# Night camera payload for drones

**Who and why**
- Integrators fit out multirotor drones for rescue teams and power-line inspectors, who now swap payloads during a night flight.
- They need one payload that finds, identifies, ranges and records in the dark: a five-sensor night camera on a three-axis stabilised gimbal.

**What it must do**
- Low-light 20x zoom view and low-light wide view; wide and telephoto thermal views, 640 x 512 each; distance to 1200 m.
- Pan at least 280° each way, tilt from 50° up to 110° down, roll 45° each way, all at 90°/s.
- Record on a microSD card that is changed without tools.

**Fit to the aircraft**
- Bayonet socket for a 33.4 mm plug with three lugs to 37.4 mm, 1.6 mm thick and 22°, 60° and 60° wide, so that it fits one way only. A 7 x 15 mm block carries 20 contacts.
- Supply 13.6 V, 27 W continuous, 3 A for one second. Ethernet and CAN.
- At most 200 mm long, 150 mm wide and 180 mm high with the camera level.
- Mass budget 878 g.
- No cable outside that can snag.

**Conditions**
- 50 N through the middle of the camera head, downward or sideways: a hand, or a landing at 8 g.
- IP44, -20 to 50 °C.

**Business**
- 4,000 a year.
- Factory cost aim: 450 euros without the five sensors.
- Processes and suppliers are open.

## Design

**A head that must not wander**

The rangefinder sets the standard for the joints. At 1200 m, 0.1° of backlash moves the aim by 1200 x tan 0.1° = 2.1 m, enough to miss a person. A small geared motor would give torque cheaply, but brings that backlash, and friction with it. I put a frameless motor directly on each axis: 32.4 across, rated 0.06 N m, peak 0.15 N m.

That is enough only if the links are balanced. I estimate the head at 538 g, the yoke at 130 g and the arm at 112 g, motors included. A head 1 mm off its axis asks 0.538 x 9.81 x 0.001 = 0.005 N m, so I allow 0.01. Yaw carries the most inertia: 0.780 kg at a 60 mm radius of gyration is 0.0028 kg m². The remaining 0.05 N m gives 18 rad/s², and 90°/s is reached in 0.1 s. One motor therefore serves all three joints, which also helps the cost.

**Fork, cranked arm and neck**

Pitch could hang on one side arm. The 50 N push and the head's 5.3 N would then load the inner motor bearing with 55.3 x 63/8.4 = about 415 N, and the harness would have to pass through the motor. A fork shares the load with an idler bearing about 100 mm away and gives the harness a hollow shaft of its own, so no cable has to pass the pitch motor. I take the fork. At the head's rear the card door sweeps 71.8 mm from the pitch axis and the fork's base stands at 75.5, which leaves 3.7 mm.

Yoke and arm lie behind the head, their masses centred some 60 mm back. The balance point is 242 x 60/780 = 18.6 mm behind the pitch axis, and I place yaw at 18.5. The head sits about 5 mm to the right to balance the pitch motor on the left.

Each motor turns on two 10 x 19 x 5 bearings, with a static rating of about 840 N. At roll, the head's weight and the 50 N act 90 mm in front of them. Bearings 8.4 apart would see 55.3 x 105.5/8.4 = 695 N. I make the roll cartridge 7 mm longer and sink it into the yoke's hub: with 15.4 between bearings the load falls to 379 N. Yaw keeps the short cartridge, shared with pitch. A sideways push there makes 50 x 110.5/8.4 = 658 N, a factor of 1.3. A neck 7 mm longer would fit the height limit, but adds about 8 g to a payload that is only some 3 g under its budget. The margin stays thin unless the buyer grants that mass.

The same push twists the arm's leg with 50 x 103.5 = 5.2 N m. An open channel with 1.4 mm walls would reach about 140 MPa and twist badly. A 1.2 mm metal cover, screwed and bonded on, makes it a box of some 360 mm² enclosed area: 5175/(2 x 360 x 1.2) = 6 MPa.

**More than one turn without a slip ring**

Pan needs 560° in all. A slip ring would allow endless turning, but adds sliding contacts in the video path, and nobody asks for endless pan. The wires twist instead, and need a stop. Two fixed lugs stop within one turn, so I float a greased steel ring between a lug on the arm and one on the yaw housing. Each pair gives 330°, 660° together. Roll stops by a 3 mm pin between two lugs, pitch by a lug on the yoke and a sector on the shell.

The mount harness runs down the yaw shaft to a controller in the arm. A second harness runs through the roll shaft, right limb and idler shaft to the head. A thin bus feeds the motor drivers. Nylon tubes of 7 mm bore guard the wires in the shafts, and the plugs, up to 6 mm wide, pass them end first.

**Five sensors on one plate**

If each camera were screwed to the shell, every cover screw could disturb its aim. All five go on one cast frame, on milled seats with two pegs each in reamed holes. The peg's play of 0.04 mm over 44.9 mm is 0.05° for the zoom block; over 15.2 mm it is 0.15° for the wide camera. Calibration removes the rest.

The electronics take 11.2 W: processor 4.5, cameras 5.1, rangefinder 1, fan 0.6. With converters at 85% that is 13.2 W. Air drawn through the whole head would cool it, but would carry dust and spray onto the lenses. I wall off a bay at the rear. A 30 mm fan draws in through a grille, blows over six fins inside the shell and out through slots in the roof and louvres in the side. IP44 keeps out a 1 mm wire, so all these openings, and the bay's drain, are 0.9 mm wide. Four louvres of 1.7 and six slots of 1.4 would give the air 306 mm², but let the wire in; fifteen narrow louvres and six narrow slots give 15 x 0.9 x 13.5 + 6 x 0.9 x 25.5 = 320 mm² at their mouths, about 250 inside. At half its free flow of 7 m³/h, 13.2 W warms the air by about 11 K. A silicone pad carries the processor's heat to the shell with a drop of 4.5 x 0.0008/(5 x 0.000324) = 2.2 K. From there to the bay's fins it has some 20 mm to go through 45 mm² of magnesium. If all of it went that way, the drop would be 4.5 x 0.02/(51 x 0.000045) = 39 K, against 21 K in aluminium; the outer fins above the pad take a share.

Rubbing seals round the motors would add friction at every joint. A gap of 0.3 mm round each rotor keeps splashes back instead; only the idler bearing has seals of its own. Water that gets into the yaw joint leaves by three drains. They are 1.7 mm wide, so the label plate beneath them leaves only slits of 0.7 mm, or 0.95 if it sits off centre.

**Making 4,000 a year**

Shell, tray, bezel, optical frame, yoke, arm and arm cover are die cast in magnesium AZ91D. Milling them from solid needs no dies, but spends machine time on every thin wall, 4,000 times a year. Casting asks for draft, 0.6 to 2° on most walls, and 0.3 mm of stock where bearings, motors and sensors seat. Aluminium A380 would suit the cost aim better, but the castings would weigh 430 g and the payload 1016 g, 138 g over its budget. Magnesium saves 430 x (1 - 1.81/2.7) = 142 g. It bends about 1.6 times as far under the same load, and corrodes where steel touches it in the wet. The castings are therefore passivated and painted, with seats and threads masked from the paint; screws go in with sealant, and the stop ring runs in grease.

Hubs, shafts, spacers and yaw housing are turned from 6061. The plug plate and stop ring are small, toothed and heavily worn, so they are metal injection moulded in stainless steel. The covers of limbs, roll hub and rear are moulded in PC-ABS, the card door and plug cap in soft TPU. The pitch plate and bezel gasket are laser cut; label, baffle, films, foam seal and thermal pad are die cut. Cameras, rangefinder, motors, bearings, fan and video module are bought.

**What goes in first**

The roll cartridge is screwed to the empty yoke, while a straight driver still reaches its screws. The head with its ring is 100.8 wide and the fork's hubs are 102.3 apart, so the shell goes in bare and the pitch motor follows from outside on its own plate. The loaded optical frame slides in from the front 3.2 mm low and is lifted onto two dowels. Tray, bezel and rear cover close the head. The arm joins the yaw drive, then the roll cartridge enters the arm. For service, tray, rear cover and yoke covers sit on silicone that peels; the arm cover has to be warmed to release its epoxy.

**Against the brief**

- Sensors: the views are met by the ratings of the bought modules, but of the 20x zoom, 6.8 to 120 mm gives 17.6x in the lens; the rest is digital, and the buyer has yet to say if that counts. The rangefinder is rated for just 1200 m, without its window: to be tested, with a stronger module if it falls short.
- Pan 320° each way, with stops at 330°; tilt 73° up and 132° down; roll 60° and 90°: met. How long the harnesses stand the twist is to be tested.
- 90°/s: met by calculation.
- Card: met; a hinged door opens by fingernail onto a push-push socket.
- Plug: drawn to the given sizes. Its ramps, end stops and lock notch are to be tested in a socket.
- Power: 13.2 W and three motors at 3.1 W make 22.5 W, plus the boards' own draw. At full current the head's supplies take 14.7 W, the motors 10.2 and the other boards up to 2.2, or 27.1 W against 27: not shown until that draw is worked out. With the motors held to 1.5 A in all, the peak is about 2.7 A of 3: met.
- Ethernet and CAN: both are wired to the plug; to be tested through the twisted harness.
- Size: 178 x 135 x 163 mm with the plug cap on: met.
- Mass: not shown, as the estimate is under by only 3 g, which is less than it may be out. The seven castings hold 159.4 cm³, at 1.81 g/cm³ 289 g, and the other pieces weigh 566 g. Wiring, the parts on the boards, paint and glue add some 25 g, and the plug cap's 5 g stay on the ground: 289 + 566 + 25 - 5 = 875 g against 878 g. Only weighing can settle it; any excess must come off the castings. The magnesium links' stiffness and balance, and their corrosion in salt spray, are to be tested.
- No outside cable: met.
- 50 N: met through the head's middle. Yaw is the weakest place, with a factor of 1.3, or 1.2 when the head is rolled to 90° and its middle hangs 5 mm lower. At the head's bottom edge the same push would make 890 N there, and could dent the bearing. This stays open; the longer neck would cut it to 508 N.
- IP44: the 1 mm wire is kept out of the fan bay by openings of 0.9 mm that narrow inward: met. At the yaw joint, slits of up to 0.95 at the drains and a gap of 0.94 under the neck leave too little for tolerances: not shown, and both must be made narrower. Splashes are to be tested, and so is whether such narrow slits drain and leave the fan its flow when wet.
- -20 to 50 °C: to be tested, above all the processor at 50 °C, as magnesium carries its heat less well than aluminium. Without the outer fins it would reach 50 + 11 + 2 + 39 = 102 °C, plus the step from fins to air. Their share must be worked out against the module's limit before release, and the pedestal thickened if need be.
- 4,000 a year: met by the choice of dies and moulds.
- Cost: not costed, so the 450 euros aren't shown; quotes are needed first. Die casting, one motor for three joints and a shared cartridge serve it; magnesium works against it.

design.py (build123d, millimetres) builds the pieces and their assembly, and ends with product, the parts list, where each made piece names the folder of its shop programs. Its other words: bodies: what moves as one, the first standing still; joins: how the copies of a body hold; joints: a tree, each at 0 in the pose drawn; holds_by: the pair that keeps a setting, or hand, or load; loose: taken away before the rest moves; stops: copies that meet at the end of a range; followers: pushed along until they touch; cables: drawn only; order: each copy with the way it comes from, and how far; show: about six seconds of the product at work; stands: false if it is held, hung or bolted down; mounted: what a wall, door or bench holds; pushed: stays until it is moved on; yearly: how many are made in a year; spec: the ratings, loads, sizes and flows of such a product; turn: leaves its place by turning; drives: what moves each axis; tools: tool points with their payload. Part 1 of 4:

FILE: design.py
"""Head, yoke, arm and mount are each drawn in the working attitude, about the point where the roll and pitch axes meet
x to the right seen from the front, y rearward, z up. The motor cartridge is drawn along z from its rotor's face."""

import functools
import math

from build123d import *


ROLL_POSE = 68
PITCH_POSE = 85
YAW_RANGE = 320
YAW_STOP = 330
ROLL_STOPS = (-60, 90)
PITCH_STOPS = (-73, 132)

ALLOY, TURNED = "magnesium AZ91D", "aluminium 6061-T6"
DRAFT = 1
DEEP_DRAFT = 0.6
CORE_DRAFT = 2
STOCK = 0.3  # left on faces that are machined
SLIT = 0.9  # width of the fan bay's openings, which keep out a 1 mm wire
WALL = 1.2
COVER = 1.2

# Screws and dowels
M2, M2_CLEAR, M2_WELL, M2_SINK = 2, 2.2, 4.4, 4.5
M16, M16_CLEAR, M16_WELL = 1.6, 1.8, 3.6
BOSS = 4.6
LEAD_IN = 0.3
FIT = 0.04  # off the shaft of turned pilots, and of the seats on which stator and magnet ring are bonded
SLIDE_FIT, BOND_FIT = 0.02, 0.03  # play of a bearing ring that slides, and of one that is bonded
TAP_DEPTH, DRILL_DEPTH = 4.2, 4.8  # of blind holes
DOWEL, DOWEL_TIGHT, DOWEL_SLIP = (2, 6), 1.98, 2.02  # and the reamed holes that grip it and that slide on it
PEG = (1.98, 1.5)  # on the sensors and the rear cover, for reamed holes of the dowels' size

# Motor cartridge. The roll joint carries the head's overhang, so its cartridge reaches further forward
ROLL_LONGER = 7
ROTOR_FACE_T, ROTOR_WEB_T, ROTOR_LIP_T = 3, 1.5, 0.5
ROTOR_OD, ROTOR_SEAT_D, ROTOR_BOSS_D, MAGNET_ID = 32.4, 31, 19, 29
ROTOR_END = 11.6
POLES, SLOTS = 24, 18
PILOT_D, PILOT_H = 10, 1.5
ROTOR_PCD = 14.2
SHAFT_D, SHAFT_BORE, SHAFT_SHOULDER_D = 10, 7.6, 12
SHAFT_THREAD = (16.2, 19.4)
NUT_PITCH, NUT_OD, NUT_T = 0.75, 12.5, 2
BEARING, BEARING_SHOULDER = (10, 19, 5), 12.9  # 6800
FRONT_SEAT_D, REAR_SEAT_D = BEARING[1] + SLIDE_FIT, BEARING[1] + BOND_FIT
WAVE_OD, WAVE_ID, WAVE_T, WAVE_HIGH = 18.6, 15.8, 0.2, 0.9  # 1.9 high when free: it preloads the bearings with 20 N
STATOR_OD, STATOR_BORE, STATOR_START, STATOR_STACK, END_TURNS = 28.4, 21, 2.9, 8, 1
HUB_START, HUB_SHOULDER_D, HUB_LIP_D = 3.6, 22.6, 17
FLANGE_START, FLANGE_END, WEB_END = 12.2, 15.2, 17.2
MOTOR_BORE = 33  # the narrow gap round the rotor is the seal against splashes: nothing rubs
WEB_HOLE = 21.2
STATOR_PCD, DRIVER_PCD, DRIVER_SKEW = 26.4, 25, 2  # with the skew, boards and plug plate fit one way round only
LEAD_PCD, LEAD_ANGLE, LEAD_SLOT = 27, 149, (5.6, 3)  # the motor's plug passes through the slot
ENCODER_OD, ENCODER_T = 14.5, 1.5
DRIVER_OD, DRIVER_ID, BOARD_T = 31.6, 15.2, 0.8
INSULATOR_OD, INSULATOR_T = 31.8, 0.2
LINK_FLOOR = 2.2  # under the rotor screws
SPACER_OD, SPACER_BORE = 12, 10.1
SHAFT_BUSH, LEAD_BUSH, IDLER_BUSH, BUSH_PROUD = (7.5, 7), (2.9, 1.2), (8, 7), 0.4  # tubes that guard the cables: outside, bore


def ring_of(d, angles, centre=(0, 0)):
    return [(centre[0] + d / 2 * math.cos(math.radians(a)), centre[1] + d / 2 * math.sin(math.radians(a))) for a in angles]


CORNERS = (45, 135, 225, 315)
ROTOR_SCREWS = ring_of(ROTOR_PCD, CORNERS)
STATOR_SCREWS = ring_of(STATOR_PCD, (60, 120, 240, 300))
DRIVER_SCREWS = ring_of(DRIVER_PCD, (DRIVER_SKEW, 180 - DRIVER_SKEW))
LEAD_AT = ring_of(LEAD_PCD, [LEAD_ANGLE])[0]
LEAD_ENDS = ring_of(LEAD_SLOT[0] - LEAD_SLOT[1], (LEAD_ANGLE - 90, LEAD_ANGLE + 90), LEAD_AT)
BUS_SOCKET_PCD, BUS_SOCKET_ANGLES, MOTOR_SOCKET = 23, (218, 322), (-4.5, 10.6)

# Head
HEAD_LEFT, HEAD_RIGHT, HEAD_BOTTOM = -43.5, 54, -39
DECK, HUMP = 33, 39.7
CORNER_R, HUMP_R, STEP_R, STEP_W = 9, 13, 2.5, 5.9
FRONT_SEAM, REAR_SEAM, TRAY_SEAM = -40.5, 55.5, -27
HUMP_EDGE = ((FRONT_SEAM, -2.4), (-19, 6), (45, 6), (REAR_SEAM, -0.3))  # y, x
RELIEF_Z, RELIEF_R, RELIEF_X, RELIEF_Y = -32.5, 5.4, 17, (12, 28)  # the tray rises at the rear right
GROOVES, GROOVE_PITCH, GROOVE_FIRST, GROOVE_W, GROOVE_DEPTH, GROOVE_END = 5, 14.3, -17.5, 3, 0.5, -10
FINS, FIN_PITCH, FIN_FIRST, FIN_SLOT = 20, 3.45, -16, 2
FIN_LEFT, FIN_CORNER, FIN_ROOT, FIN_FOOT, FIN_SUNK, FIN_BORDER = 14, 6.5, 27.5, 22, 0.5, 0.6
OPEN_SLOTS, OPEN_SLOT_X = 6, (21.5, 47)  # the fan draws through the grille, and blows along the bay's fins and out of these
BAY_FINS, BAY_FIN_PITCH, BAY_FIN, BAY_FIN_END = 6, 4.6, (1, 7), -10  # thickness and depth at their lower end
VENTS, VENT_PITCH, VENT_TOP, VENT_H, VENT_Y = 15, 2.5, 11, SLIT, (34, 47.5)
SIDE_HOLES, SIDE_HOLE_DEPTH = ((-31.5, -22), (6, -22)), 0.6
LEFT_MARKS, LEFT_MARK = ((-16, 24), (40, 24)), (2.8, 0.35)
RING_OD, RING_END, RING_BORE = 38.5, -46.8, 33.2
SECTOR_D, SECTOR_END = 43, -46.2
RIM_T, RIM_W = 4, 3.2  # front rim
BAY_X, BAY_Y = 11, 29  # corner of the fan bay
IDLER_BEARING = (12, 18, 4)  # 6701
IDLER_SEAT_D = IDLER_BEARING[1] + BOND_FIT  # the thin ring is bonded, as a press would pinch it
IDLER_LIP_D, IDLER_BOSS_D, IDLER_BOSS_X = 16.6, 22, 49
CARD_X, CARD_Z, CARD_END = -12, 29.9, 58.4  # the socket's mouth stands in the rear cover, on a tongue of the interface board
CARD_TONGUE, CARD_SOCKET_T, CARD_PLAY = 15.4, 1.7, 0.2  # microSD socket Hirose DM3AT
SINK_AT, SINK_SIDE, SINK_Z, SINK_RIM = (30.6, 10.5), 21.5, 25.4, 0.5  # pedestal over the processor
FRAME_SCREWS, FRAME_DOWELS = ((-37.8, -22), (-37.8, 36), (10, -21), (46, 26)), ((-37.8, -18.4), (42.4, 26))
OPTICS_LIFT = 3.2  # the optics slide in from the front this much too low, and are lifted onto the dowels
TRAY_SCREWS = ((BAY_X, BAY_Y + 0.7), (-27, 51.6))
TRAY_SCREW_SEAT = -29
TRAY_PILOT, TRAY_PILOT_PLAY, TRAY_DRAIN = (3, 6, 1.5), 0.05, ((14.5, 46), (SLIT, 8))  # pilots in three corners, and the fan bay's drain
BEZEL_SCREWS = ((-40.8, 25.7), (48, 2), (-35.3, -33), (45.4, -33))
REAR_SCREWS = ((-37.5, 26), (47.5, 20), (-36.5, -31.5), (47.5, -26.5))
BEZEL_DOWELS, BEZEL_DOWEL_PROUD = ((-38.9, 20.3), (10, 28.3)), 2.6
REAR_BOSS_L, REAR_PEGS = 6, ((-37.5, 30.6), (47.5, 24.6))

# Bezel
FACE_Y, BROW_Y = -48, -56.9
BROW_LEFT, BROW_RIGHT, BROW_TOP, BROW_DECK, BROW_BOTTOM, BROW_EDGE = -38, 49.2, 38.5, 29.8, -35, -10
BROW_UNDER, BROW_SLOPE, BROW_CUT = 6.2, 10, ((-32, 6.2), (-45, 21))
BEZEL_WALL = 1.4
ZOOM_AT, ZOOM_RIM_D, ZOOM_RIM_Y, ZOOM_CONE_D, ZOOM_WINDOW_D, ZOOM_OPENING = (-15.2, -11.3), 49, -49, 52, 45, 43
TELE_AT, TELE_RIM_D, TELE_RIM_Y, TELE_MOUTH, TELE_THROAT, TELE_HOOD_END = (30.7, -15.4), 41, -50.7, 38.6, 34.8, -41.2
THERMAL_AT, THERMAL_BOSS_D, THERMAL_BOSS_Y, THERMAL_BORE = (-20, 25.8), 23.6, -64.5, 19.8
WIDE_AT, WIDE_BOSS_D, WIDE_BOSS_Y, WIDE_WINDOW_D, WIDE_OPENING = (5, 18.8), 14.8, -59.5, 11.6, 10
LASER_AT, LASER_WINDOW, LASER_FRAME_Y = (32, 18), (28.8, 20.8), -57.4
LASER_PORTS = ((-7.5, 8), (5, 13))  # sender and receiver: offset, diameter
GLASS_T, ZOOM_GLASS_T, ZOOM_LEDGE = 0.8, 1.5, 1.1
ZOOM_WINDOW_Y, WIDE_WINDOW_Y = ZOOM_RIM_Y + 0.7 + ZOOM_GLASS_T, WIDE_BOSS_Y + 0.4 + GLASS_T
RING_MOUTH, RING_LEAD_IN, NOSE_PLAY = 1.1, 18, 0.5  # the thermal lenses' bores open inward by so much, at this angle
SEAM_BAND = 1  # straight, for the gate
BEZEL_SCREW_SEAT, BEZEL_WELL = -46.9, 5
CLIP_SLOT_Z, CLIP_SLOT = (-11.5, 7.5), (1.6, 1.3)  # for the lens cap: width, depth
GASKET_T, GASKET_GAP, GASKET_LIP = 0.8, 0.6, 1.2

# Rear cover
REAR_FACE, REAR_EDGE, REAR_SCREW_SEAT = 61, 3.6, 57
GRILLE, GRILLE_PITCH, GRILLE_AT, GRILLE_SLOT = (24, 8), (3.1, 7.2), (6, -0.5), (SLIT, 6)
DOOR_W, DOOR_BOTTOM, DOOR_PROUD = 19.6, 25.6, 0.4
DOOR_R, DOOR_RUB, DOOR_PIN, DOOR_GRIP, DOOR_DRAFT = 3, 0.1, (1.6, 1.8), 0.15, 3  # hinge and seal
DOOR_PIVOT, DOOR_SEAT, DOOR_COLLAR = (REAR_SEAM + DOOR_R - DOOR_RUB, 36.4), REAR_SEAM + WALL, 0.9
DOOR_LIP, NAIL_NOTCH = (9, 1, 1.4), (12, 3)
FAN_AT, FAN_Y, FAN_S, FAN_T, FAN_P = (29.25, -7.7), 53, 30, 10, 24
BAFFLE_T, BAFFLE_PLAY = 0.5, 0.25  # shuts the bay's mouth round the fan, so that no air finds its way back
GROMMET_AT, GROMMET_HOLE, GROMMET_FLANGE, FAN_LEAD_D = (39, TRAY_SEAM), 3, (5, 0.8), 1  # for the fan's lead
FAN_SCREWS = [(FAN_AT[0] + s * FAN_P / 2, FAN_AT[1] - s * FAN_P / 2) for s in (-1, 1)]

# Inside the head
FRAME_Z, FRAME_T, FRAME_RIB = 11.5, 1.5, (1.2, 3)
FRAME_TOP = FRAME_Z + FRAME_T
SEAT_Z, SEAT_W = FRAME_TOP + 0.4, 4.8  # milled seats of the sensors that stand on the frame
FRAME_PLAN = [(-40.2, -33, 2), (15, -33, 2), (15, -20, 2), (48.6, -20, 2), (48.6, 28.4, 1.5), (16, 28.4, 2), (14, 26.6, 2), (7.5, 26.6, 1.5), (7.5, 42, 2), (-40.2, 42, 2)]
FRAME_WINDOWS = ((-31, -6, -30.5, -20), (-19.5, -7, -11, -1), (-20, -8, 5.5, 18), (-24, -3, 21, 31.5), (20, 41, -12, 1.5), (26.8, 34.6, 4.5, 15.5), (4.5, 13, 5, 24), (3, 16, -15, -4))
FOOT_T, PEG_OUT = 2.3, 3.6
ZOOM_TOP, ZOOM_BOTTOM, ZOOM_W, ZOOM_Y, ZOOM_BARREL_D = 9.5, -32, 38, (-45.2, -30, 47.5), 43
ZOOM_SCREWS, ZOOM_TAP, ZOOM_PEGS = ((-28, -6), (-2.4, -6), (-15.2, 37)), 5.5, ((-24, -6), (-11.2, 37))
ZOOM_LENS = (27, -33)  # diameter, y of its edge
CORE_SIDE, CORE_Y = 26, (2, 26)
CORE_TOP = TELE_AT[1] + CORE_SIDE / 2
TELE_SCREWS, TELE_LENS, CUP_D, CUP_FLOOR = ((22.5, 7), (38.9, 7), (30.7, 20.5)), (27, -40.5), 5.4, 1.5
TELE_PEGS = ((22.5, 23.5), (38.9, 22))
THERMAL_CORE_SIDE, THERMAL_CORE_Y, THERMAL_LENS = 21, (-36, -19), (11, -60)
THERMAL_SCREWS = ((-26, -15.5), (-14, -15.5))
WIDE_SIDE, WIDE_Y, WIDE_LENS = 13, (-57.8, -44, -33.3), (5, -56)
WIDE_SCREWS = ((1, -29.5), (9, -29.5))
LASER_BOX, LASER_Y = (19, 44.5, 8.5, 27), (-55, -20.5)
LASER_SCREWS = ((24, -16.8), (40, -16.8))
TELE_RING, THERMAL_RING, RING_CORD = (32.5, -44), (17.5, -60.5), 1.5  # O-rings: bore, y
RING_GROOVE = 2
PROCESSOR_Z, PROCESSOR_BOX = 21.4, (13.8, 47.5, -19.3, 22.7)
PROCESSOR_SCREWS = ((16.6, 0.5), (44.6, 0.5), (16.6, 19.5), (44.6, 19.5))
PROCESSOR_SOCKETS = {"harness": (44.6, -12.3), "tele": (16.3, 10), "laser": (33, -16.3), "link": (27.5, -8.5)}
SOCKET_T = 1.65  # of the micro-coaxial sockets with their plugs
CHIP_SIDE, CHIP_T, PAD_SIDE, PAD_T = 22, 2.4, 18, 1
INTERFACE_Z, INTERFACE_BOX, INTERFACE_NOTCH = 28, (-32, 5, -10, 52.5), 46
INTERFACE_SCREWS = ((-28, 2), (1, 2), (-28, 34), (1, 34))
INTERFACE_SOCKETS = {"thermal": (-21, -7), "wide": (-7, -7), "link": (2, 18), "inertial": (-29, 18), "zoom": (-26.2, 43), "fan": (0.5, 42)}
INERTIAL_Z, INERTIAL_AT, INERTIAL_SIZE = 15.5, (-14, 14), (27, 16)
INERTIAL_SCREWS = [(INERTIAL_AT[0] + s * 10.5, INERTIAL_AT[1]) for s in (-1, 1)]
INERTIAL_SOCKET = (-14, 19)

# Yoke
YOKE_H = 22.6
BASE_FRONT, BASE_REAR = 75.5, 90
LEFT_INNER, RIGHT_INNER = -52.3, 58
INNER_CORNERS = ((LEFT_INNER, 62.2), (-38.2, BASE_FRONT), (43.9, BASE_FRONT), (RIGHT_INNER, 61.4))
MOTOR_HUB_D, MOTOR_HUB_X = 36.6, (-66, -47.3)
IDLER_HUB_D, IDLER_HUB_X = 30, (55, 69)
OUTER_CORNERS = ((-63, 69.5), (-43, BASE_REAR), (46.3, BASE_REAR), (IDLER_HUB_X[1], 67.9))
ROLL_HUB_D, ROLL_FACE = 35.5, 91
ROLL_SEAT, ROLL_RECESS = ROLL_FACE - ROLL_LONGER, 32.8  # the roll rotor lies deep in the hub
BLEND_R, KNEE_R, EDGE_R = 8, 3, 0.7
LINK_WALL, ROOT_R = 1.4, 0.8
TUNNEL_Y, COVER_END = (77.6, 88), 89  # cable way in the base
ROLL_POCKET_D, ROLL_COVER_D, ROLL_EARS, ROLL_COVER_T = 29.4, 31.6, (48, 15), 1
ROLL_COVER_SCREWS = ((0, -13), (0, 13))
LIMB_SCREW_Y, LIMB_SCREW_Z, LIMB_SCREW_SEATS = 73.5, 5.5, (-55.8, 59.8)
PLATE_SCREWS, PLATE_TAIL = ((24, -5.5), (24, 5.5)), (28, 17)
IDLER_WEB, IDLER_POCKET_D, IDLER_PILOT_D, IDLER_FLANGE, IDLER_BORE = 57.5, 27.4, 18.2, (26.2, 1.8), 8.1
IDLER_SCREWS = ring_of(22.6, (60, 180, 300))
PITCH_LUG_R, PITCH_LUG_W, PITCH_LUG_END = (19.8, 22.5), 4, -44.2
ROLL_STOP_R, ROLL_LUG_D, ROLL_LUG_END = 21.5, 4.4, 92.8
ROLL_PIN, ROLL_PIN_HOLE, ROLL_PIN_END, ROLL_PIN_BOSS = (3, 8), 2.97, 98.6, 6.4

# Arm
ARM_W = 20.6
DRUM_D, DRUM_Y = 36, (91.4, 113.5)
LEG_FRONT = 93.5
YAW_Y, YAW_HUB_D, YAW_HUB_Z, YAW_FACE = 18.5, 41, (89, 99.6), 96
ARM_OUTER = ((DRUM_Y[1], 18), (112.2, 60), (58.4, 97.8), (30, 99.4))
ARM_INNER = ((LEG_FRONT, 50.3), (38, YAW_HUB_Z[0]))
ARM_COVER_END = 95.6
ARM_TUNNEL, TUNNEL_MOUTH, TUNNEL_BUSH = (-4.5, 4.5, 90.9, 93.6), 40, (7, 0.3)
LABEL_D, LABEL_T, UNDER_POCKET_D = 37, 0.5, 31.4
DRAINS, DRAIN_D, DRAIN_ANGLE, DRAIN_NOTCH = (0, 180, 270), (34.2, 37.6), 14, (54.2, 18)  # from the stop ring's groove down past the label plate, whose shallow notches leave slits of 0.7
ARM_SCREWS, ARM_SCREW_X, ARM_TAP = (22, 69.5, 93), 7.4, 3.4  # heights of the pairs on the arm's back
ARM_BOSS_X, ARM_BOSS_Z = 5.8, ((20.2, 23.8), (63.8, 69.8), (87.3, 93.3))
CONTROLLER_Y, CONTROLLER_Z, CONTROLLER_W, CONTROLLER_SCREWS = 99, (25.5, 63), 15.6, (28.5, 60.5)
CONTROLLER_TAP, CONTROLLER_REST = 3, (-5.8, 37.6, 2)  # a rib behind the sockets takes the push of their plugs: place and width
CONTROLLER_SOCKETS = {"mount": (0, 55.4), "head": (0, 33.6), "bus": (-3.6, 40.4)}
STOP_RING_D, STOP_RING_Z, STOP_LUG_D, STOP_LUG_ANGLE = (33.4, 37.7), (97, 98.2), 36.2, 15
STOP_FLOOR, STOP_GAP, HOUSING_LUG_W = 94.7, 0.3, 4.3

NECK_D, NECK_Z, KNURL_Z, NECK_GROOVES = 36.5, (100, 112), (102.2, 106.2), (101.3, 106.8)
COLLAR_D, COLLAR_Z = 42, (113.3, 116.5)
BOARD_BORE, SEAT_LEAD_IN = 32, 0.2
SEAL_ID, SEAL_OD, SEAL_T, SEAL_RECESS = 33.6, 40, 1, 0.6
PLUG_D, PLUG_TOP, PLUG_WALL, PLUG_SPIGOT = 33.4, 121.5, 1, 0.8
LUG_D, LUG_T, LUG_TOP, LUGS = 37.4, 1.6, 120.5, {150: 22, 270: 60, 30: 60}  # angle and width: the plug goes in one way only
LUG_RAMP, LUG_STOP = (2.8, 0.6), (36.2, 5, 1.6)  # under their leading ends: length, rise; under the wide ones' tails: across, angle, height
LATCH_ANGLE, LATCH_NOTCH = 270, (2.2, 1.6)  # for the aircraft's lock pin
INDEX_ANGLE, INDEX_Z, INDEX = 150, 110, (2, 0.2, 0.6)  # the dot under the narrow lug: across, depth, and its drill's point
BLOCK, BLOCK_TOP = (7, 15), 121.9
CONTACT_GRID, CONTACT_PAD = ((2.6, 1.2), (2, 10)), (1.6, 0.6)  # pitches and counts
SPACER, CONTACT_D, PLUG_SCREW_TOP = (4, 3), 29.8, 120.5
SPRING_WASHER, SPRING_GAP = (5, 0.5), 0.7  # keeps the boards tight while the plate stands on the housing
CONTACT_SOCKETS = {"harness": (0, 10.6), "bus": (-8.2, -6)}
CAP_D, CAP_Z, CAP_T, CAP_RIBS, CAP_FLUTE = 42.5, (116.9, 124), 1.6, 60, (0.9, 0.4)
CAP_BEAD = 0.4  # snaps under the lugs

PITCH_STATOR_X = HEAD_LEFT - FLANGE_END
DRIVER_TOP = WEB_END + INSULATOR_T + BOARD_T
CONTACT_Z = YAW_FACE + DRIVER_TOP + SPACER[1] + SPRING_GAP
PLUG_SEAT = COLLAR_Z[1] - SEAL_RECESS


# Sketches. A way such as "-y" names the plane's normal; points are the other two coordinates in their usual order.
def spot(way, at, point):
    coordinates = list(point[:2])
    coordinates.insert("xyz".index(way[1]), at)
    return Vector(*coordinates)


def along(way):
    return spot(way, 1 if way[0] == "+" else -1, (0, 0))


def outline(way, at, corners):
    """A face through corners (u, v) or (u, v, radius)."""
    points = [spot(way, at, c) for c in corners]
    if sum(a.cross(b).dot(along(way)) for a, b in zip(points, points[1:] + points[:1])) < 0:
        points, corners = points[::-1], corners[::-1]
    edges, ends = [], []
    for before, here, after, corner in zip(points[-1:] + points, points, points[1:] + points[:1], corners):
        a, b, r = (before - here).normalized(), (after - here).normalized(), corner[2] if len(corner) > 2 else 0
        half = math.radians(a.get_angle(b)) / 2
        ends.append((here + a * r / math.tan(half), here + (a + b).normalized() * r * (1 / math.sin(half) - 1), here + b * r / math.tan(half)) if r else (here,))
    for here, after in zip(ends, ends[1:] + ends[:1]):
        edges += [Edge.make_three_point_arc(*here)] if len(here) > 1 else []
        edges.append(Edge.make_line(here[-1], after[0]))
    return Face(Wire(edges))


def box(u0, u1, v0, v1, r=0):
    return [(u0, v0, r), (u1, v0, r), (u1, v1, r), (u0, v1, r)]


def centred(centre, size, r=0):
    return box(centre[0] - size[0] / 2, centre[0] + size[0] / 2, centre[1] - size[1] / 2, centre[1] + size[1] / 2, r)


def discs(way, at, d, centres=((0, 0),)):
    return [Face(Wire.make_circle(d / 2, Plane(spot(way, at, c), z_dir=along(way)))) for c in centres]


def sector(way, at, d0, d1, first, last, centre=(0, 0)):
    if spot(way, 0, (1, 0)).cross(spot(way, 0, (0, 1))).dot(along(way)) < 0:
        first, last = last, first
    inner, outer = ([spot(way, at, p) for p in ring_of(d, (first, (first + last) / 2, last), centre)] for d in (d0, d1))
    return Face(Wire([Edge.make_three_point_arc(*outer), Edge.make_line(outer[2], inner[2]), Edge.make_three_point_arc(*inner[::-1]), Edge.make_line(inner[0], outer[0])]))


def keyhole(way, at, d, width, length, blend):
    """A disc at the origin, blended into a bar that runs along u; a length each way, or 0 for none on that side."""
    r, h = d / 2, width / 2
    run = math.sqrt((r + blend) ** 2 - (h + blend) ** 2)
    touch = Vector(run, h + blend) * r / (r + blend)
    with BuildSketch(mode=Mode.PRIVATE) as shape:
        Circle(r)
        for s, reach in zip((-1, 1), length):
            if reach:
                Polygon(*[(s * u, s * v) for u, v in ((0, 0), (touch.X, -touch.Y), (run, -h), (reach, -h), (reach, h), (run, h), (touch.X, touch.Y))], align=None)
                with Locations((s * run, h + blend), (s * run, -h - blend)):
                    Circle(blend, mode=Mode.SUBTRACT)
    return shape.face().moved(Plane(spot(way, at, (0, 0)), x_dir=spot(way, 0, (1, 0)), z_dir=along(way)).location)


def inset(corners, by):
    """The same corners with every side moved inward."""
    points = [Vector(*c[:2]) for c in corners]
    turn = math.copysign(1, sum(a.cross(b).Z for a, b in zip(points, points[1:] + points[:1])))
    moved = []
    for before, here, after, corner in zip(points[-1:] + points, points, points[1:] + points[:1], corners):
        a, b = (here - before).normalized(), (after - here).normalized()
        point = here + Vector(0, 0, turn).cross(a + b) * by / (1 + a.dot(b))
        r = corner[2] if len(corner) > 2 else 0
        moved.append((point.X, point.Y, r and max(r - by * math.copysign(1, a.cross(b).Z * turn), 0.5)))
    return moved


def half_section(points, way="+z", centre=(0, 0)):
    """A face through (diameter, position) points, and the axis that it is revolved about."""
    corners = [spot(way, at, (centre[0] + d / 2, centre[1])) for d, at in points]
    return Face(Wire.make_polygon(corners)), Axis(spot(way, 0, centre), along(way))


def drafted(faces, depth, angle):
    """Each face extruded along its normal, narrowing by the draft."""
    solids = []
    for face in faces if isinstance(faces, list) else [faces]:
        normal = face.normal_at()
        prism = Solid.extrude(face, normal * depth)
        sides = [f for f in prism.faces() if abs(f.normal_at().dot(normal)) < 0.5]
        solids.append(prism.draft(sides, Plane(face.center(), z_dir=normal), angle))
    return solids


def sharp_edges(part):
    """The outside edges at which two faces meet nearly square."""
    edges = []
    for edge in part.edges():
        faces, at = [f for f in part.faces() if any(edge.is_same(e) for e in f.edges())], edge.position_at(0.5)
        if len(faces) == 2:
            a, b = (f.normal_at(at) for f in faces)
            edges += [edge] if a.dot(b) < 0.4 and not part.solid().is_inside(at + (a - b) * 0.1) else []
    return edges


def lean(depth, angle):
    return depth * math.tan(math.radians(angle))


def between(a, b, v):
    """Where the line from a to b has v as its second coordinate."""
    return (a[0] + (b[0] - a[0]) * (v - a[1]) / (b[1] - a[1]), v)


# Head
def head_top(edge):
    return [(HEAD_RIGHT, DECK, CORNER_R), (edge + STEP_W, DECK, STEP_R), (edge, HUMP, STEP_R), (HEAD_LEFT, HUMP, HUMP_R)]


FRONT_OUTLINE = [(HEAD_LEFT, HEAD_BOTTOM, CORNER_R), (HEAD_RIGHT, HEAD_BOTTOM, CORNER_R), *head_top(HUMP_EDGE[0][1])]
REAR_BOTTOM = [(HEAD_LEFT, HEAD_BOTTOM, CORNER_R), (RELIEF_X, HEAD_BOTTOM), (RELIEF_X + STEP_W, RELIEF_Z), (HEAD_RIGHT, RELIEF_Z, RELIEF_R)]
REAR_OUTLINE = [*REAR_BOTTOM, *head_top(HUMP_EDGE[-1][1])]
INNER_LEFT, INNER_RIGHT = HEAD_LEFT + WALL + 0.05, HEAD_RIGHT - WALL - 0.05
OPTICS_PLAN = [(INNER_LEFT, FRONT_SEAM + RIM_T, 2), (INNER_RIGHT, FRONT_SEAM + RIM_T, 2), (INNER_RIGHT, BAY_Y, 2), (BAY_X, BAY_Y, 1), (BAY_X, REAR_SEAM - WALL, 2), (INNER_LEFT, REAR_SEAM - WALL, 2)]
BAY_PLAN = box(BAY_X + WALL, INNER_RIGHT, BAY_Y + WALL, REAR_SEAM + 6, 2)
FIN_Y = [FIN_FIRST + k * FIN_PITCH for k in range(FINS)]
GROOVE_Y = [GROOVE_FIRST + k * GROOVE_PITCH for k in range(GROOVES)]
FIN_ENDS = (FIN_Y[0] - 1.5, FIN_Y[-1] + 1.5)
PITCH_LUG_ANGLE = math.degrees(math.asin(PITCH_LUG_W / 2 / PITCH_LUG_R[0]))
DOWEL_BOSSES = [box(*((x - 12, x + 2.2, z - 2.2, z + 6) if x < 0 else (x - 2.2, x + 2.2, z - 2.2, z + 12)), 2) for x, z in BEZEL_DOWELS]  # each tied to its wall
CARD_MOUTH = box(CARD_X - CARD_TONGUE / 2 - CARD_PLAY, CARD_X + CARD_TONGUE / 2 + CARD_PLAY, INTERFACE_Z - CARD_PLAY, INTERFACE_Z + BOARD_T + CARD_SOCKET_T + CARD_PLAY, 0.3)


@functools.cache
def upper_hull(wall=0):
    """The head above the tray's seam; with a wall, the room inside it, which runs on past both ends and the seam."""
    low = TRAY_SEAM - 3 * wall
    first, second, third, last = ((edge, y) for y, edge in HUMP_EDGE)
    stations = [between(first, second, FRONT_SEAM - 2 * wall), second, third, between(third, last, REAR_SEAM + 2 * wall)]
    with BuildPart() as hull:
        loft([outline("+y", y, inset([(HEAD_LEFT, low), (HEAD_RIGHT, low), *head_top(edge - wall / 5)], wall)) for edge, y in stations], ruled=True)
    return hull.part


@functools.cache
def front_opening():
    """The way through the front rim of shell and tray, round the bosses of screws and dowels."""
    depth = RIM_T + 2
    with BuildPart() as opening:
        add(drafted(outline("+y", FRONT_SEAM, inset(FRONT_OUTLINE, RIM_W - 0.2)), depth, DRAFT))
        for x, z in BEZEL_SCREWS:
            side = math.copysign(12, x)
            add(drafted(outline("-y", FRONT_SEAM + depth, box(*sorted((x - side / 4, x + side)), z - (12 if z < 0 else 3.1), z + 3.1, 2.8)), depth, DRAFT), mode=Mode.SUBTRACT)
        add(drafted([outline("-y", FRONT_SEAM + depth, boss) for boss in DOWEL_BOSSES], depth, DRAFT), mode=Mode.SUBTRACT)
    return opening.part


def grommet_seat():
    """Half in the shell and half in the tray, through the fan bay's wall."""
    return extrude(discs("+x", BAY_X - 1, GROMMET_HOLE, [GROMMET_AT]), amount=WALL + 2, mode=Mode.PRIVATE)


@functools.cache
def shell_room():
    """What the core leaves inside the shell: the open fan bay, and the optics chamber, which breathes only through the hollow shafts."""
    tall, under_fins = HUMP - TRAY_SEAM, FIN_ROOT - WALL
    fall = FIN_ROOT - FIN_FOOT
    with BuildPart() as fin_floor:
        add(drafted(outline("-z", HUMP, box(FIN_LEFT - 2, HEAD_RIGHT + 4, FIN_ENDS[0] - 1.7, REAR_SEAM + 8, 1.5)), HUMP - FIN_FOOT + 4, DRAFT))
        extrude(outline("+y", FRONT_SEAM, [(0, under_fins), (HEAD_RIGHT - fall - 0.5, under_fins), (HEAD_RIGHT + 2, FIN_FOOT - 3.7), (HEAD_RIGHT + 2, HUMP), (0, HUMP)]), amount=110, mode=Mode.INTERSECT)
    with BuildPart() as room:
        add(drafted([outline("+z", TRAY_SEAM, plan) for plan in (OPTICS_PLAN, BAY_PLAN)], tall, DEEP_DRAFT))
        add(upper_hull(WALL), mode=Mode.INTERSECT)
        add(fin_floor.part, mode=Mode.SUBTRACT)
        add(drafted([outline("-z", HUMP, box(HEAD_LEFT, GROOVE_END + 2, y - GROOVE_W, y + GROOVE_W)) for y in GROOVE_Y], WALL + GROOVE_DEPTH, 30), mode=Mode.SUBTRACT)
        # Pedestal over the processor, which runs on to the bay's wall and its fins, with a rim round the thermal pad
        (x, y), half = SINK_AT, SINK_SIDE / 2
        add(drafted(outline("-z", FIN_ROOT, box(x - half, x + half, y - half, BAY_Y + WALL / 2, 1)), FIN_ROOT - SINK_Z + SINK_RIM, 5), mode=Mode.SUBTRACT)
        add(drafted(outline("+z", SINK_Z - SINK_RIM, centred(SINK_AT, (PAD_SIDE + 0.4,) * 2, 1)), SINK_RIM, 5))
        (thick, deep), drop = BAY_FIN, FIN_ROOT - BAY_FIN_END
        half, places = thick / 2 + lean(drop, DEEP_DRAFT), [SINK_AT[0] + (k - (BAY_FINS - 1) / 2) * BAY_FIN_PITCH for k in range(BAY_FINS)]
        add(drafted([outline("-z", FIN_ROOT, box(x - half, x + half, BAY_Y + 0.1, BAY_Y + WALL + deep)) for x in places], drop, DEEP_DRAFT), mode=Mode.SUBTRACT)
        # Posts for the optical frame; those at a wall are tied to it, and two take in a dowel
        for x, y in FRAME_SCREWS:
            xs, ys = zip((x, y), *[dowel for dowel in FRAME_DOWELS if math.dist(dowel, (x, y)) < BOSS])
            post = box(min(xs) - 2.6 - 7 * (x < -30), max(xs) + 2.6 + 8 * (x > 30), min(ys) - 2.6, max(ys) + 2.6 + 1.4 * (x > 30), 2.4)
            add(drafted(outline("-z", HUMP, post), HUMP - FRAME_TOP, DRAFT), mode=Mode.SUBTRACT)
        # Columns for the tray's screws
        add(drafted(discs("-z", HUMP, BOSS + 2 * lean(tall, DEEP_DRAFT), TRAY_SCREWS[:1]), tall + 1, DEEP_DRAFT), mode=Mode.SUBTRACT)
        x, y = TRAY_SCREWS[1]
        add(drafted(outline("-z", HUMP, box(x - 2.9, x + 2.9, y - 2.9, y + 8, 2.6)), tall + 1, DEEP_DRAFT), mode=Mode.SUBTRACT)
        # Bosses for the rear cover
        for x, z in REAR_SCREWS[:2]:
            reach = sorted((x - math.copysign(2.8, x), x + math.copysign(9, x)))
            add(drafted(outline("-z", HUMP, box(*reach, REAR_SEAM - REAR_BOSS_L, REAR_SEAM + 8, 1.5)), HUMP - z + 2.6, DRAFT), mode=Mode.SUBTRACT)
        add(grommet_seat())
        # Pads behind the pitch rotor and round the idler bearing
        for face, half, wall in ((HEAD_LEFT + LINK_FLOOR, ROTOR_PCD / 2 + 3, HEAD_LEFT), (IDLER_BOSS_X, IDLER_BOSS_D / 2, HEAD_RIGHT)):
            way = "+x" if wall < 0 else "-x"
            pad = [(-half, -half, half - 1), (half, -half, half - 1), (half + 0.8, HUMP), (-half - 0.8, HUMP)]
            with BuildPart(mode=Mode.SUBTRACT):
                extrude(outline(way, wall, pad), amount=abs(face - wall) + 1)
                split(bisect_by=Plane((face, 0, 0), z_dir=(math.copysign(1, wall), 0, lean(1, DEEP_DRAFT))))
    return room.part


@functools.cache
def fin_slots():
    fall = FIN_ROOT - FIN_FOOT
    out = HEAD_RIGHT + 2
    with BuildPart() as slots:
        for y in FIN_Y:
            left = FIN_LEFT + max(FIN_CORNER - min(y - FIN_ENDS[0], FIN_ENDS[1] - y), 0) + 0.8
            add(drafted(outline("-z", DECK, box(left, out + 1, y - FIN_SLOT / 2, y + FIN_SLOT / 2)), DECK - FIN_FOOT + 1, 1.5))
        extrude(outline("+y", FRONT_SEAM, [(0, FIN_ROOT), (HEAD_RIGHT - fall, FIN_ROOT), (out, FIN_FOOT - 2), (out, DECK), (0, DECK)]), amount=100, mode=Mode.INTERSECT)
        for y in FIN_Y[-OPEN_SLOTS:]:
            add(drafted(outline("-z", FIN_ROOT, box(*OPEN_SLOT_X, y - SLIT / 2, y + SLIT / 2)), WALL + 0.3, 3))
        # The fins lie a little under the skin, within a chamfered border
        with BuildPart():
            pocket = [(FIN_LEFT + FIN_CORNER, FIN_ENDS[0]), (out, FIN_ENDS[0]), (out, FIN_ENDS[1]), (FIN_LEFT + FIN_CORNER, FIN_ENDS[1]), (FIN_LEFT, FIN_ENDS[1] - FIN_CORNER), (FIN_LEFT, FIN_ENDS[0] + FIN_CORNER)]
            add(drafted(outline("-z", DECK + 1, pocket), DECK - FIN_FOOT + 3, DRAFT))
            side, top = HEAD_RIGHT - FIN_SUNK, DECK - FIN_SUNK
            extrude(outline("+y", FRONT_SEAM, [(0, top), (side, top, CORNER_R + 1), (side, FIN_FOOT + 0.2), (out, FIN_FOOT - 2.3), (out, DECK + 1), (0, DECK + 1)]), amount=100, mode=Mode.INTERSECT)
        add(drafted(outline("-z", DECK, inset(pocket, -FIN_BORDER)), FIN_SUNK, 45))
    return slots.part


@functools.cache
def shell_side_openings():
    """Vent louvres, the accessory marks and the cored idler hole, all in the right wall."""
    with BuildPart() as openings:
        louvres = [outline("-x", HEAD_RIGHT, box(*VENT_Y, z - VENT_H / 2, z + VENT_H / 2, 0.3)) for z in (VENT_TOP - k * VENT_PITCH for k in range(VENTS))]
        add(drafted(louvres, WALL + 0.6, 3))
        add(drafted(discs("-x", HEAD_RIGHT, M2, SIDE_HOLES), SIDE_HOLE_DEPTH, 5))
        add(drafted(discs("-x", HEAD_RIGHT, IDLER_LIP_D - 2 * STOCK), HEAD_RIGHT - IDLER_BOSS_X + 0.5, CORE_DRAFT))
    return openings.part


def card_window():
    """The interface board's tongue goes through it, and is lifted in it."""
    corners = [(x, z - OPTICS_LIFT * (z < CARD_Z), r) for x, z, r in inset(CARD_MOUTH, -0.15)]
    return drafted(outline("-y", REAR_SEAM, corners), WALL + 1, 3)


@functools.cache
def shell_casting():
    with BuildPart() as shell:
        add(upper_hull())
        add(shell_room(), mode=Mode.SUBTRACT)
        add(front_opening(), mode=Mode.SUBTRACT)
        add(fin_slots(), mode=Mode.SUBTRACT)
        # Grooves on the hump
        grooves = [outline("-z", HUMP, box(HEAD_LEFT, GROOVE_END, y - GROOVE_W / 2, y + GROOVE_W / 2)) for y in GROOVE_Y]
        add(drafted(grooves, GROOVE_DEPTH, 30), mode=Mode.SUBTRACT)
        # Ring round the pitch rotor, with the sector that meets the yoke's lug
        add(drafted(discs("-x", HEAD_LEFT, RING_OD), HEAD_LEFT - RING_END, CORE_DRAFT))
        add(drafted(sector("-x", HEAD_LEFT, RING_BORE + 2, SECTOR_D, PITCH_LUG_ANGLE - PITCH_STOPS[0], 360 - PITCH_STOPS[1] - PITCH_LUG_ANGLE), HEAD_LEFT - SECTOR_END, CORE_DRAFT))
        add(drafted(discs("+x", RING_END, RING_BORE - 2 * STOCK), HEAD_LEFT - RING_END - STOCK, CORE_DRAFT), mode=Mode.SUBTRACT)
        add(shell_side_openings(), mode=Mode.SUBTRACT)
        add(drafted(discs("+x", HEAD_LEFT, LEFT_MARK[0], LEFT_MARKS), LEFT_MARK[1], 15), mode=Mode.SUBTRACT)
        add(card_window(), mode=Mode.SUBTRACT)
    return shell.part


def make_shell():
    with BuildPart() as shell:
        add(shell_casting())
        # Seat, pilot and screw holes for the pitch rotor
        seat = [(0, RING_END), (RING_BORE, RING_END), (RING_BORE, HEAD_LEFT), (PILOT_D + 2 * LEAD_IN, HEAD_LEFT), (PILOT_D, HEAD_LEFT + LEAD_IN), (PILOT_D, HEAD_LEFT + 3), (0, HEAD_LEFT + 3)]
        revolve(*half_section(seat, "+x"), mode=Mode.SUBTRACT)
        extrude(discs("+x", HEAD_LEFT, M2_CLEAR, ROTOR_SCREWS), amount=3, mode=Mode.SUBTRACT)
        # Seat of the idler bearing
        od, width = IDLER_SEAT_D, IDLER_BEARING[2]
        seat = [(0, HEAD_RIGHT), (od + 2 * LEAD_IN, HEAD_RIGHT), (od, HEAD_RIGHT - LEAD_IN), (od, HEAD_RIGHT - width), (IDLER_LIP_D, HEAD_RIGHT - width), (IDLER_LIP_D, IDLER_BOSS_X - 1), (0, IDLER_BOSS_X - 1)]
        revolve(*half_section(seat, "+x"), mode=Mode.SUBTRACT)
        # Tapped holes
        extrude(discs("+y", FRONT_SEAM, M2, BEZEL_SCREWS[:2]), amount=RIM_T + 3, mode=Mode.SUBTRACT)
        extrude(discs("-y", REAR_SEAM, M2, REAR_SCREWS[:2]), amount=DRILL_DEPTH, mode=Mode.SUBTRACT)
        extrude(discs("+z", FRAME_TOP, M2, FRAME_SCREWS), amount=DRILL_DEPTH, mode=Mode.SUBTRACT)
        extrude(discs("+z", TRAY_SEAM, M2, TRAY_SCREWS), amount=DRILL_DEPTH, mode=Mode.SUBTRACT)
        # Reamed holes that locate bezel, optical frame and rear cover
        extrude(discs("+y", FRONT_SEAM, DOWEL_TIGHT, BEZEL_DOWELS), amount=RIM_T + 1, mode=Mode.SUBTRACT)
        extrude(discs("+z", FRAME_TOP, DOWEL_TIGHT, FRAME_DOWELS), amount=DOWEL[1] - FRAME_T + 1, mode=Mode.SUBTRACT)
        extrude(discs("-y", REAR_SEAM, DOWEL_SLIP, REAR_PEGS), amount=PEG[1] + 1, mode=Mode.SUBTRACT)
    return shell.part


@functools.cache
def lower_hull(wall=0):
    """The head below the tray's seam; with a wall, the room inside it."""
    top, past = TRAY_SEAM + 3 * wall, 4 * wall
    right = lambda y, z, r: outline("+y", y, inset([(0, z), (HEAD_RIGHT, z, r), (HEAD_RIGHT, top), (0, top)], wall))
    with BuildPart() as hull:
        loft([right(FRONT_SEAM - past, HEAD_BOTTOM, CORNER_R), right(RELIEF_Y[0] - wall / 5, HEAD_BOTTOM, CORNER_R), right(RELIEF_Y[1] - wall / 5, RELIEF_Z, RELIEF_R), right(REAR_SEAM + past, RELIEF_Z, RELIEF_R)], ruled=True)
        left = [*REAR_BOTTOM[:2], between(REAR_BOTTOM[1], REAR_BOTTOM[2], top), (HEAD_LEFT, top)]
        extrude(outline("+y", FRONT_SEAM - past, inset(left, wall)), amount=REAR_SEAM - FRONT_SEAM + 2 * past)
    return hull.part


PILOT_CORNERS = [centred(corner, (2 * TRAY_PILOT[0], 2 * TRAY_PILOT[1]), 1) for corner in (*OPTICS_PLAN[:2], OPTICS_PLAN[-1])]


@functools.cache
def tray_room():
    deep = TRAY_SEAM - HEAD_BOTTOM
    with BuildPart() as room:
        add(drafted([outline("-z", TRAY_SEAM, plan) for plan in (OPTICS_PLAN, BAY_PLAN)], deep, CORE_DRAFT))
        add(lower_hull(WALL), mode=Mode.INTERSECT)
        add(drafted(discs("+z", HEAD_BOTTOM, M2_WELL + 2.8, TRAY_SCREWS), deep, CORE_DRAFT), mode=Mode.SUBTRACT)
        add(drafted([outline("-z", TRAY_SEAM, corner) for corner in PILOT_CORNERS], deep, -CORE_DRAFT), mode=Mode.SUBTRACT)
        add(grommet_seat())
    return room.part


@functools.cache
def tray_casting():
    with BuildPart() as tray:
        add(lower_hull())
        add(tray_room(), mode=Mode.SUBTRACT)
        add(front_opening(), mode=Mode.SUBTRACT)
        # Bosses for the rear cover
        for x, z in REAR_SCREWS[2:]:
            with BuildPart():
                add(drafted(outline("+z", HEAD_BOTTOM, box(x - 3, x + 3, REAR_SEAM - REAR_BOSS_L - 0.3, REAR_SEAM + 3, 1.5)), z + 2.4 - HEAD_BOTTOM, CORE_DRAFT))
                extrude(outline("-y", REAR_SEAM, inset(REAR_OUTLINE, WALL / 2)), amount=10, mode=Mode.INTERSECT)
        # Pilots that stand up into the shell's corners
        with BuildPart():
            add(drafted([outline("+z", TRAY_SEAM, corner) for corner in PILOT_CORNERS], TRAY_PILOT[2], CORE_DRAFT))
            add(drafted(outline("+z", TRAY_SEAM, inset(OPTICS_PLAN, TRAY_PILOT_PLAY)), TRAY_PILOT[2], 10), mode=Mode.INTERSECT)
        add(drafted(discs("+z", HEAD_BOTTOM, M2_WELL + 0.5, TRAY_SCREWS), TRAY_SCREW_SEAT - HEAD_BOTTOM, 1.5), mode=Mode.SUBTRACT)
        add(drafted(outline("+z", HEAD_BOTTOM, centred(*TRAY_DRAIN)), WALL + 1, CORE_DRAFT), mode=Mode.SUBTRACT)
    return tray.part


def make_tray():
    with BuildPart() as tray:
        add(tray_casting())
        extrude(discs("+y", FRONT_SEAM, M2, BEZEL_SCREWS[2:]), amount=RIM_T + 1.5, mode=Mode.SUBTRACT)
        extrude(discs("-y", REAR_SEAM, M2, REAR_SCREWS[2:]), amount=DRILL_DEPTH, mode=Mode.SUBTRACT)
        extrude(discs("+z", TRAY_SCREW_SEAT, M2_CLEAR, TRAY_SCREWS), amount=3, mode=Mode.SUBTRACT)
    return tray.part


BROW_OUTLINE = [(BROW_LEFT, BROW_BOTTOM, 7), (BROW_RIGHT, BROW_BOTTOM, 7), (BROW_RIGHT, BROW_DECK, 3.5), (BROW_EDGE + 8, BROW_DECK, 3), (BROW_EDGE, BROW_TOP, 4), (BROW_LEFT, BROW_TOP, 8.5)]


RING_BORES = ((TELE_AT, TELE_THROAT, TELE_HOOD_END), (THERMAL_AT, THERMAL_BORE, BROW_Y + BEZEL_WALL))  # centre, diameter, inner mouth
RING_CONE = (RING_MOUTH / 2 + STOCK) / lean(1, RING_LEAD_IN)  # as cast


@functools.cache
def under_brow(wall=0):
    """All that lies in front of the lower face: under the brow and round the zoom lens."""
    depth = FACE_Y - BROW_Y + wall
    with BuildPart() as space:
        below = [(-70, -60), (70, -60), (70, BROW_UNDER), *BROW_CUT, (-70, BROW_CUT[1][1])]
        add(drafted(outline("+y", BROW_Y, inset(below, -wall)), depth, BROW_SLOPE))
        add(drafted(discs("+y", BROW_Y, ZOOM_CONE_D + 2 * wall, [ZOOM_AT]), depth, BROW_SLOPE))
    return space.part


@functools.cache
def bezel_room():
    """The bezel's hollow, with the gasket's rebate and the O-rings' lead-ins."""
    inner = inset(BROW_OUTLINE, BEZEL_WALL)
    inner[4:] = [(x, BROW_TOP - 2.2, r) for x, _, r in inner[4:]]
    with BuildPart() as room:
        loft([outline("-y", FRONT_SEAM, inset(FRONT_OUTLINE, RIM_W - 0.4)), outline("-y", BROW_Y + BEZEL_WALL, inner)], ruled=True)
        add(under_brow(BEZEL_WALL + 0.2), mode=Mode.SUBTRACT)
        add(drafted(discs("+y", FACE_Y, TELE_RIM_D, [TELE_AT]), TELE_HOOD_END - FACE_Y, 10), mode=Mode.SUBTRACT)
        add(drafted(discs("+y", FACE_Y, ZOOM_WINDOW_D + 3, [ZOOM_AT]), ZOOM_WINDOW_Y + ZOOM_LEDGE - FACE_Y, 10), mode=Mode.SUBTRACT)
        for centre, d, mouth in RING_BORES:
            revolve(*half_section([(0, mouth - RING_CONE), (d - 2 * STOCK, mouth - RING_CONE), (d + RING_MOUTH, mouth), (d + RING_MOUTH + 0.25, min(mouth + 6, FRONT_SEAM)), (0, min(mouth + 6, FRONT_SEAM))], "+y", centre))
        add(drafted(outline("-y", FRONT_SEAM, inset(FRONT_OUTLINE, GASKET_LIP)), GASKET_GAP, 5))
        for x, z in BEZEL_SCREWS:
            side, half = math.copysign(1, x), 4.2 if z > BROW_UNDER else 3.1
            add(drafted(outline("+y", BROW_Y, box(*sorted((x - side * half, x + side * 12)), z - (12 if z < 0 else half), z + half, half - 0.3)), FRONT_SEAM - BROW_Y - GASKET_GAP, DRAFT), mode=Mode.SUBTRACT)
        add(drafted([outline("+y", BROW_Y, inset(boss, -0.2)) for boss in DOWEL_BOSSES], FRONT_SEAM - BROW_Y - GASKET_GAP, DRAFT), mode=Mode.SUBTRACT)
        # Slot for the lens cap's clip
        add(drafted(outline("-y", FRONT_SEAM, box(HEAD_RIGHT - CLIP_SLOT[1], HEAD_RIGHT + 2, *CLIP_SLOT_Z)), CLIP_SLOT[0], 3))
    return room.part

@functools.cache
def bezel_openings():
    """The five lens openings with their window seats, and the screws' wells."""
    with BuildPart() as openings:
        seat = ZOOM_WINDOW_Y
        revolve(*half_section([(0, ZOOM_RIM_Y), (ZOOM_WINDOW_D + 1.4, ZOOM_RIM_Y), (ZOOM_WINDOW_D + 0.3, ZOOM_RIM_Y + 0.6), (ZOOM_WINDOW_D + 0.2, seat), (ZOOM_OPENING + 0.2, seat), (ZOOM_OPENING, seat + 2), (0, seat + 2)], "+y", ZOOM_AT))
        steps = [(TELE_MOUTH - 1.2 * k - 0.3 * e, TELE_RIM_Y + 1.6 * (k + e)) for k in range(3) for e in (0, 1)]  # against glare
        (_, tele, tele_mouth), (_, thermal, thermal_mouth) = RING_BORES
        revolve(*half_section([(0, TELE_RIM_Y), *steps, (tele - 2 * STOCK + 0.2, steps[-1][1]), (tele - 2 * STOCK, tele_mouth - RING_CONE), (0, tele_mouth - RING_CONE)], "+y", TELE_AT))
        revolve(*half_section([(0, THERMAL_BOSS_Y), (thermal + 1.2, THERMAL_BOSS_Y), (thermal - 2 * STOCK + 0.1, THERMAL_BOSS_Y + 0.8), (thermal - 2 * STOCK, thermal_mouth - RING_CONE), (0, thermal_mouth - RING_CONE)], "+y", THERMAL_AT))
        seat = WIDE_WINDOW_Y
        revolve(*half_section([(0, WIDE_BOSS_Y), (WIDE_WINDOW_D + 0.4, WIDE_BOSS_Y), (WIDE_WINDOW_D + 0.2, seat), (WIDE_OPENING + 0.3, seat), (WIDE_OPENING, BROW_Y + 2), (0, BROW_Y + 2)], "+y", WIDE_AT))
        add(drafted(outline("+y", LASER_FRAME_Y, inset(centred(LASER_AT, LASER_WINDOW, 2), -0.15)), GLASS_T, 3))
        for offset, d in LASER_PORTS:
            add(drafted(discs("+y", LASER_FRAME_Y + GLASS_T, d, [(LASER_AT[0] + offset, LASER_AT[1])]), 1.6, 3))
        add(drafted(discs("+y", BROW_Y, BEZEL_WELL + 2 * lean(BEZEL_SCREW_SEAT - BROW_Y, CORE_DRAFT), BEZEL_SCREWS), BEZEL_SCREW_SEAT - BROW_Y, CORE_DRAFT))
    return openings.part


@functools.cache
def bezel_skin():
    with BuildPart() as skin:
        loft([outline("-y", FRONT_SEAM, FRONT_OUTLINE), outline("-y", FRONT_SEAM - SEAM_BAND, inset(FRONT_OUTLINE, lean(SEAM_BAND, 3))), outline("-y", BROW_Y, BROW_OUTLINE)], ruled=True)
        add(under_brow(), mode=Mode.SUBTRACT)
        fillet([e for e in skin.edges() if abs(e.center().Y - BROW_Y) < 0.01], 0.6)
        # Rims and bosses of the lenses
        for centre, d, front, root, angle in ((ZOOM_AT, ZOOM_RIM_D - 1, ZOOM_RIM_Y, FACE_Y + 0.5, 25), (TELE_AT, TELE_RIM_D - 0.4, TELE_RIM_Y, FACE_Y + 0.5, 8), (THERMAL_AT, THERMAL_BOSS_D, THERMAL_BOSS_Y, FACE_Y + 0.5, 3.5), (WIDE_AT, WIDE_BOSS_D, WIDE_BOSS_Y, BROW_Y + 0.5, 12)):
            revolve(*half_section([(0, front), (d - 0.6, front), (d + 2 * lean(0.3, angle), front + 0.3), (d + 2 * lean(root - front, angle), root), (0, root)], "+y", centre))
        add(drafted(discs("-y", BROW_Y, WIDE_BOSS_D + 2.2, [WIDE_AT]), 0.8, 45))
        add(drafted(outline("-y", BROW_Y + 0.5, inset(centred(LASER_AT, LASER_WINDOW, 2), -1.1)), BROW_Y + 0.5 - LASER_FRAME_Y, 15))
        # The upper left screw stands at the very edge, on a boss of its own
        add(drafted(discs("-y", FRONT_SEAM, BEZEL_WELL + 0.2, BEZEL_SCREWS[:1]), FRONT_SEAM - BEZEL_SCREW_SEAT, 3))
    return skin.part


@functools.cache
def bezel_casting():
    with BuildPart() as bezel:
        add(bezel_skin())
        add(bezel_room(), mode=Mode.SUBTRACT)
        add(bezel_openings(), mode=Mode.SUBTRACT)
    return bezel.part


def make_bezel():
    with BuildPart() as bezel:
        add(bezel_casting())
        extrude(discs("+y", BEZEL_SCREW_SEAT, M2_CLEAR, BEZEL_SCREWS), amount=FRONT_SEAM - BEZEL_SCREW_SEAT, mode=Mode.SUBTRACT)
        # The O-rings' bores and the dowels' holes, machined in one set-up
        for centre, d, mouth in RING_BORES:
            extrude(discs("-y", mouth, d, [centre]), amount=mouth - THERMAL_BOSS_Y, mode=Mode.SUBTRACT)
        extrude(discs("-y", FRONT_SEAM, DOWEL_SLIP, BEZEL_DOWELS), amount=BEZEL_DOWEL_PROUD + 1, mode=Mode.SUBTRACT)
    return bezel.part


def make_bezel_gasket():
    with BuildPart() as gasket:
        extrude(outline("-y", FRONT_SEAM, inset(FRONT_OUTLINE, GASKET_LIP + 0.1)), amount=GASKET_T)
        with BuildPart(mode=Mode.SUBTRACT):
            extrude(outline("-y", FRONT_SEAM, inset(FRONT_OUTLINE, RIM_W)), amount=GASKET_T)
            for x, z in BEZEL_SCREWS:
                side = math.copysign(12, x)
                extrude(outline("-y", FRONT_SEAM, box(*sorted((x - side / 4, x + side)), z - (12 if z < 0 else 3), z + 3, 2.8)), amount=GASKET_T, mode=Mode.SUBTRACT)
        extrude(discs("-y", FRONT_SEAM, M2_CLEAR, BEZEL_SCREWS[1:]), amount=GASKET_T, mode=Mode.SUBTRACT)
        x, z = BEZEL_SCREWS[0]
        extrude(outline("-y", FRONT_SEAM, box(x - 5, x + M2_CLEAR / 2, z - M2_CLEAR / 2, z + M2_CLEAR / 2, 1)), amount=GASKET_T, mode=Mode.SUBTRACT)
    return gasket.part


DOOR_OUTLINE = box(CARD_X - DOOR_W / 2, CARD_X + DOOR_W / 2, DOOR_BOTTOM, HUMP + 4, 1.5)
NAIL_OUTLINE = centred((CARD_X, DOOR_BOTTOM), (NAIL_NOTCH[0], 2 * NAIL_NOTCH[1]), 2)
COLLAR_OUTLINE = inset(CARD_MOUTH, -DOOR_COLLAR)


@functools.cache
def rear_skin(wall=0):
    with BuildPart() as skin:
        rows = ((REAR_SEAM, 0), (REAR_FACE - REAR_EDGE - 0.2 - 0.3 * wall, 0.2), (REAR_FACE - 1.6 - 0.55 * wall, 1.5 - 0.1 * wall), (REAR_FACE - wall, REAR_EDGE - 0.6 * wall))
        loft([outline("+y", y, inset(REAR_OUTLINE, wall + by)) for y, by in rows], ruled=True)
    return skin.part


@functools.cache
def rear_cover_room():
    deep = REAR_FACE - REAR_SEAM
    with BuildPart() as room:
        add(rear_skin(WALL))
        for x, z in REAR_SCREWS:
            side = math.copysign(12, x)
            add(drafted(outline("-y", REAR_FACE, box(*sorted((x - side * 0.3, x + side)), z - (12 if z < 0 < x else 3.6), z + 3.6, 3.4)), deep, DRAFT), mode=Mode.SUBTRACT)
        add(drafted([outline("-y", REAR_FACE, inset(notch, -WALL - 0.2)) for notch in (DOOR_OUTLINE, NAIL_OUTLINE)], deep, DRAFT), mode=Mode.SUBTRACT)
        add(drafted(discs("-y", REAR_FACE, PEG[0] + WALL, REAR_PEGS), deep, DRAFT), mode=Mode.SUBTRACT)
        # Slots for the door's pins
        (y, z), r = DOOR_PIVOT, DOOR_PIN[0] / 2 + 0.1
        slot = [(REAR_SEAM, z - r), (y + r, z - r, r - 0.1), (y + r, z + r, r - 0.1), (REAR_SEAM, z + r)]
        for way, side in (("-x", -1), ("+x", 1)):
            extrude(outline(way, CARD_X + side * DOOR_W / 2, slot), amount=DOOR_PIN[1] + 0.3)
    return room.part
